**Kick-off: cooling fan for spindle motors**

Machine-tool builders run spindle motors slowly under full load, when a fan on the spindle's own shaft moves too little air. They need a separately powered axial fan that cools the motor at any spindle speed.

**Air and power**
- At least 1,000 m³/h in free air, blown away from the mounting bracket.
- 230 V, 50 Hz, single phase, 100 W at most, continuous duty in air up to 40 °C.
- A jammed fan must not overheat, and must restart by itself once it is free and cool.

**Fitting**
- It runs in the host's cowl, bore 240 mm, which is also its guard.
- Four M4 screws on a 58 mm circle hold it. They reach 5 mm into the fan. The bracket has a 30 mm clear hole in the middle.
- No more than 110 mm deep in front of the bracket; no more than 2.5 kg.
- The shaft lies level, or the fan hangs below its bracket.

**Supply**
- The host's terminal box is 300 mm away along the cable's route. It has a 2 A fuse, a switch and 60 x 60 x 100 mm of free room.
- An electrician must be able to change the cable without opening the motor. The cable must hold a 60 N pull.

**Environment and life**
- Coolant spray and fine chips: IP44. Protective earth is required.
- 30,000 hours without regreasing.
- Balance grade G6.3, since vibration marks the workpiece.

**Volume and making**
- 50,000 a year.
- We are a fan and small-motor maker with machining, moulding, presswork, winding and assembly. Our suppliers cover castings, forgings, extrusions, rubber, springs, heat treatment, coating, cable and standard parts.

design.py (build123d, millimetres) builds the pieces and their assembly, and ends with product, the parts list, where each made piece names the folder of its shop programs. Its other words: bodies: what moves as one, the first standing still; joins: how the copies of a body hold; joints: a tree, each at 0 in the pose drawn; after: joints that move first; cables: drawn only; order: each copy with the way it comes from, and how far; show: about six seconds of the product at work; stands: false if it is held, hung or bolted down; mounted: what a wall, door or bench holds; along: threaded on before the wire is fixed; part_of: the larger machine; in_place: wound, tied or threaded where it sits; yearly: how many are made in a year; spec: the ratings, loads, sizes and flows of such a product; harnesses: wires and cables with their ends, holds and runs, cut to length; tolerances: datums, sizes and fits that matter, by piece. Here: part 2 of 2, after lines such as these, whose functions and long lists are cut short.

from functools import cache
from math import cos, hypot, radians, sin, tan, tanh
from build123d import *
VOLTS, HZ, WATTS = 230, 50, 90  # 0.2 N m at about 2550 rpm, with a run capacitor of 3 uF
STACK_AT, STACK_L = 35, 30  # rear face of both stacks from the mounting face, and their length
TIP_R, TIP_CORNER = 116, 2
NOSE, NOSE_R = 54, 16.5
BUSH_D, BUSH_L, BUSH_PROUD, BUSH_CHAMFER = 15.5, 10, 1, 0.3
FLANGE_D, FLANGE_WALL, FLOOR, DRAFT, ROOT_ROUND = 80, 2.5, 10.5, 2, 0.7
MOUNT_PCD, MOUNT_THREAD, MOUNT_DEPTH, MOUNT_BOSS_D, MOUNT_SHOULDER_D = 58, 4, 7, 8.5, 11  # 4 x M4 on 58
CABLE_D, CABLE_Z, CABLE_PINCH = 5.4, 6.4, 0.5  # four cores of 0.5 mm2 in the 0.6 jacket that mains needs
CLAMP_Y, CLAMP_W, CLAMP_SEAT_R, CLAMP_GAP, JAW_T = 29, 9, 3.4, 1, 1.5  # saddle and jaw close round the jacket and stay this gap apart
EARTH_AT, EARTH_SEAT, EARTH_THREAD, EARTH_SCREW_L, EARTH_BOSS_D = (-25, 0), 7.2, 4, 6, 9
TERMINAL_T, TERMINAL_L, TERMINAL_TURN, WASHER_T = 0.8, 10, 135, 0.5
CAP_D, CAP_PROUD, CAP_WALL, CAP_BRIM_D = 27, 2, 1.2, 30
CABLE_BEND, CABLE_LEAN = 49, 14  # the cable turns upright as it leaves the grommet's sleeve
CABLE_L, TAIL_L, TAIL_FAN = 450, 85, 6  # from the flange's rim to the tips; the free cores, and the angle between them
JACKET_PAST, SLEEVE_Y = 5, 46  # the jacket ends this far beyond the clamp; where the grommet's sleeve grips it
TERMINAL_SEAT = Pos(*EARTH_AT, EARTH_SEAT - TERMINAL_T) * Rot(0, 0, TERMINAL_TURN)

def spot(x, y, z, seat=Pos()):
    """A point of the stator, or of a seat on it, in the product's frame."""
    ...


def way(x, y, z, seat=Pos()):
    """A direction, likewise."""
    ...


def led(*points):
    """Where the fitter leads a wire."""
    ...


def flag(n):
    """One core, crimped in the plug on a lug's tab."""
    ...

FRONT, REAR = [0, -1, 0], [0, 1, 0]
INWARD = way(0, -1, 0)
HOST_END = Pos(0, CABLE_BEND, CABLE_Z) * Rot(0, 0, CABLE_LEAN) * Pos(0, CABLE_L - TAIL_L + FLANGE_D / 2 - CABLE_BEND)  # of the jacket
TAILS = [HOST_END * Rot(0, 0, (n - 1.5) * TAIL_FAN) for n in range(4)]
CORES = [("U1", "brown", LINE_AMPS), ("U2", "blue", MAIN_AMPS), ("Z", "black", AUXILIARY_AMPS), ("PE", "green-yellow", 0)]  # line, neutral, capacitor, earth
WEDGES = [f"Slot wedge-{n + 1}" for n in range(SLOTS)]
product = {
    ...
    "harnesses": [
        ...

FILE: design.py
        # The tails end in 6 mm ferrules. The host gives a 2 A fuse and the switch in U1, neutral on U2, a 3 uF 450 V run capacitor from Z to U2,
        # the guard, and a tie on its bracket. The cable is led behind the blades, clear of their sweep
        {"name": "Supply cable", "after": "Grommet-1",
         "ends": {"jacket": {"by": "strip", "at": spot(0, CLAMP_Y - JACKET_PAST, CABLE_Z), "along": INWARD},
                  "U1": flag(1),
                  "U2": flag(2),
                  "Z": flag(3),
                  # Earth for flange and stator; the rotor meets it through the rear bearing, and is kept from the windings by covers, liners and wedges
                  "PE": {"on": "Flange-1", "drawn": "Earth terminal-1", "by": f"ring M{EARTH_THREAD}", "row": REAR,
                         "at": spot(0, TERMINAL_L, TERMINAL_T / 2, TERMINAL_SEAT), "out": way(0, 1, 0, TERMINAL_SEAT)},
                  "host": {"by": "strip", "at": spot(0, 0, 0, HOST_END), "along": way(0, 1, 0, HOST_END)},
                  **{f"{net} tail": {"by": "open", "at": spot(0, TAIL_L - 0.5, 0, tail), "out": way(0, -1, 0, tail)} for (net, _, _), tail in zip(CORES, TAILS)}},
         "holds": {"clamp": {"by": "Connection cover-1", "at": spot(0, CLAMP_Y, CABLE_Z), "along": INWARD, "after": "Connection cover-1"},
                   "grommet": {"by": "Grommet-1", "at": spot(0, SLEEVE_Y, CABLE_Z), "along": INWARD}},
         "runs": [{"via": ["jacket", JACKET_PAST, "clamp", SLEEVE_Y - CLAMP_Y, "grommet"], "dressed": True},  # laid straight in the saddle
                  ["grommet", CABLE_L - TAIL_L + FLANGE_D / 2 - SLEEVE_Y, spot(0, CABLE_BEND, CABLE_Z), "host"],
                  *[["host", TAIL_L, f"{net} tail"] for net, _, _ in CORES],
                  ["jacket", 35, *led((7, 15, 7.5), (13.5, 9, 7), (16, 2, 6)), "U1"],
                  ["jacket", 29, *led((7, 17, 6), (13.5, 11.5, 5)), "U2"],
                  ["jacket", 25, *led((7, 19, 6), (14, 16, 5)), "Z"],
                  # A loose bight on the floor, past the earth screw: this core is the last to go taut if the cable slips
                  {"via": ["jacket", 63, *led((0, 18, 7), (-11, 14, 9), (-17.5, 5, 9), (-17.5, -7, 9), (-27.5, -18, 9), (-36.5, -11.5, 7)), "PE"], "dressed": True}],
         "cables": [{"kind": "4x0.5 PVC cable 300 V 105 C", "d": CABLE_D, "from": "host", "to": "jacket",
                     "cores": [[net, str(n), str(n), colour, amps] for n, (net, colour, amps) in enumerate(CORES, 1)]}],
         "wires": [[net, f"{strip}.{n}", f"{end}.1", f"0.5 mm2 {colour}", amps]
                   for n, (net, colour, amps) in enumerate(CORES, 1) for strip, end in (("jacket", net), ("host", f"{net} tail"))]},
    ],
    "order": [
        {"group": "lug carrier", "steps": [
            {"put": ["Contact lug-1", "Contact lug-2", "Contact lug-3"]},
            {"put": ["Rear cover-1"], "from": FRONT, "travel": 30}]},  # moulded in place
        {"group": "wound stator", "steps": [
            {"put": ["Stator stack-1"]},
            {"put": ["Insulation-1"], "from": FRONT, "travel": 60},  # moulded in place
            {"put": ["Main winding-1"], "in_place": "wound"},
            {"put": ["Phase sleeve-1"], "from": FRONT, "travel": 20},
            {"put": ["Phase sleeve-2", "Thermal protector-1"], "from": REAR, "travel": 20},
            {"put": ["Phase paper-1", "Phase paper-2"], "from": FRONT, "travel": 20},
            {"put": ["Phase paper-3", "Phase paper-4"], "from": REAR, "travel": 20},
            {"put": ["Auxiliary winding-1"], "in_place": "wound"},
            {"put": WEDGES, "from": FRONT, "travel": 55},
            {"put": ["Phase paper-5"], "from": REAR, "travel": 20},
            {"put": ["Front cover-1"], "from": FRONT, "travel": 20},
            {"put": ["@lug carrier"], "from": REAR, "travel": 20}]},  # the leads are soldered in the lugs' eyes first, and curl round the collar as it closes
        {"group": "rotor", "steps": [
            {"put": ["Rotor stack-1", "Hub bush-1"]},
            {"put": ["Rotor bell-1"], "from": FRONT, "travel": 70},  # cast in place; stack and bush are then bored in one chucking
            {"put": ["Shaft-1"], "from": REAR, "travel": 70},  # down to a flat anvil under the bush, so that their faces are flush
            {"put": ["Impeller-1"], "from": FRONT, "travel": 70},  # to the press's stop; the whole rotor is then balanced in two planes, to G6.3
            {"put": ["Preload spring-1"], "from": REAR, "travel": 90}]},
        {"put": ["Flange-1"]},
        {"put": ["@wound stator"], "from": FRONT, "travel": 40},
        {"put": ["Stator bushing-1"], "from": REAR, "travel": 70},
        {"put": ["Bearing outer ring-1", "Bearing inner ring-1"], "from": REAR, "travel": 20},
        {"put": ["Bearing outer ring-2", "Bearing inner ring-2"], "from": FRONT, "travel": 20},
        {"put": ["@rotor"], "from": FRONT, "travel": 90},
        {"put": ["Retaining ring-1"], "path": [[-12, 0, 0], [0, 15, 0]]},
        {"put": ["Rear cap-1"], "from": REAR, "travel": 15},
        # The grommet is threaded on the cable before plugs and terminal are crimped; the jacket goes into its saddle last, with the grommet
        {"put": ["Plug-1", "Plug-2", "Plug-3"], "from": REAR, "travel": 15},
        {"put": ["Earth terminal-1"], "from": REAR, "travel": 15},
        {"put": ["Earth washer-1"], "from": REAR, "travel": 15},
        {"put": ["Earth screw-1"], "from": REAR, "travel": 20},
        {"put": ["Grommet-1"], "from": REAR, "travel": 15},
        {"put": ["Connection cover-1"], "from": REAR, "travel": 15},
        {"put": ["Cover screw-1", "Cover screw-2", "Cover screw-3"], "from": REAR, "travel": 15},
    ],
    "show": [{"move": {"spin": 90}, "seconds": 1, "steady": True}, {"move": {"spin": 1080}, "seconds": 5, "steady": True}],
    "stands": False,
    "mounted": ["Flange-1"],  # with the shaft level or the rotor down
    "spec": {
        "volts": VOLTS, "watts": WATTS, "ip": 44, "grams": 2200,
        "size": [2 * TIP_R, STACK_AT + NOSE + BUSH_PROUD + CAP_PROUD, 2 * TIP_R],
        "mates": [["Flange-1", f"PCD {MOUNT_PCD}"], ["Flange-1", f"M{MOUNT_THREAD}"]],
        # The motor's breakdown torque, and the air's thrust, both rounded up
        "loads": [{"joint": "spin", "newton_metres": 0.4}, {"on": "Impeller-1", "newtons": 10, "way": REAR}],
    },
}
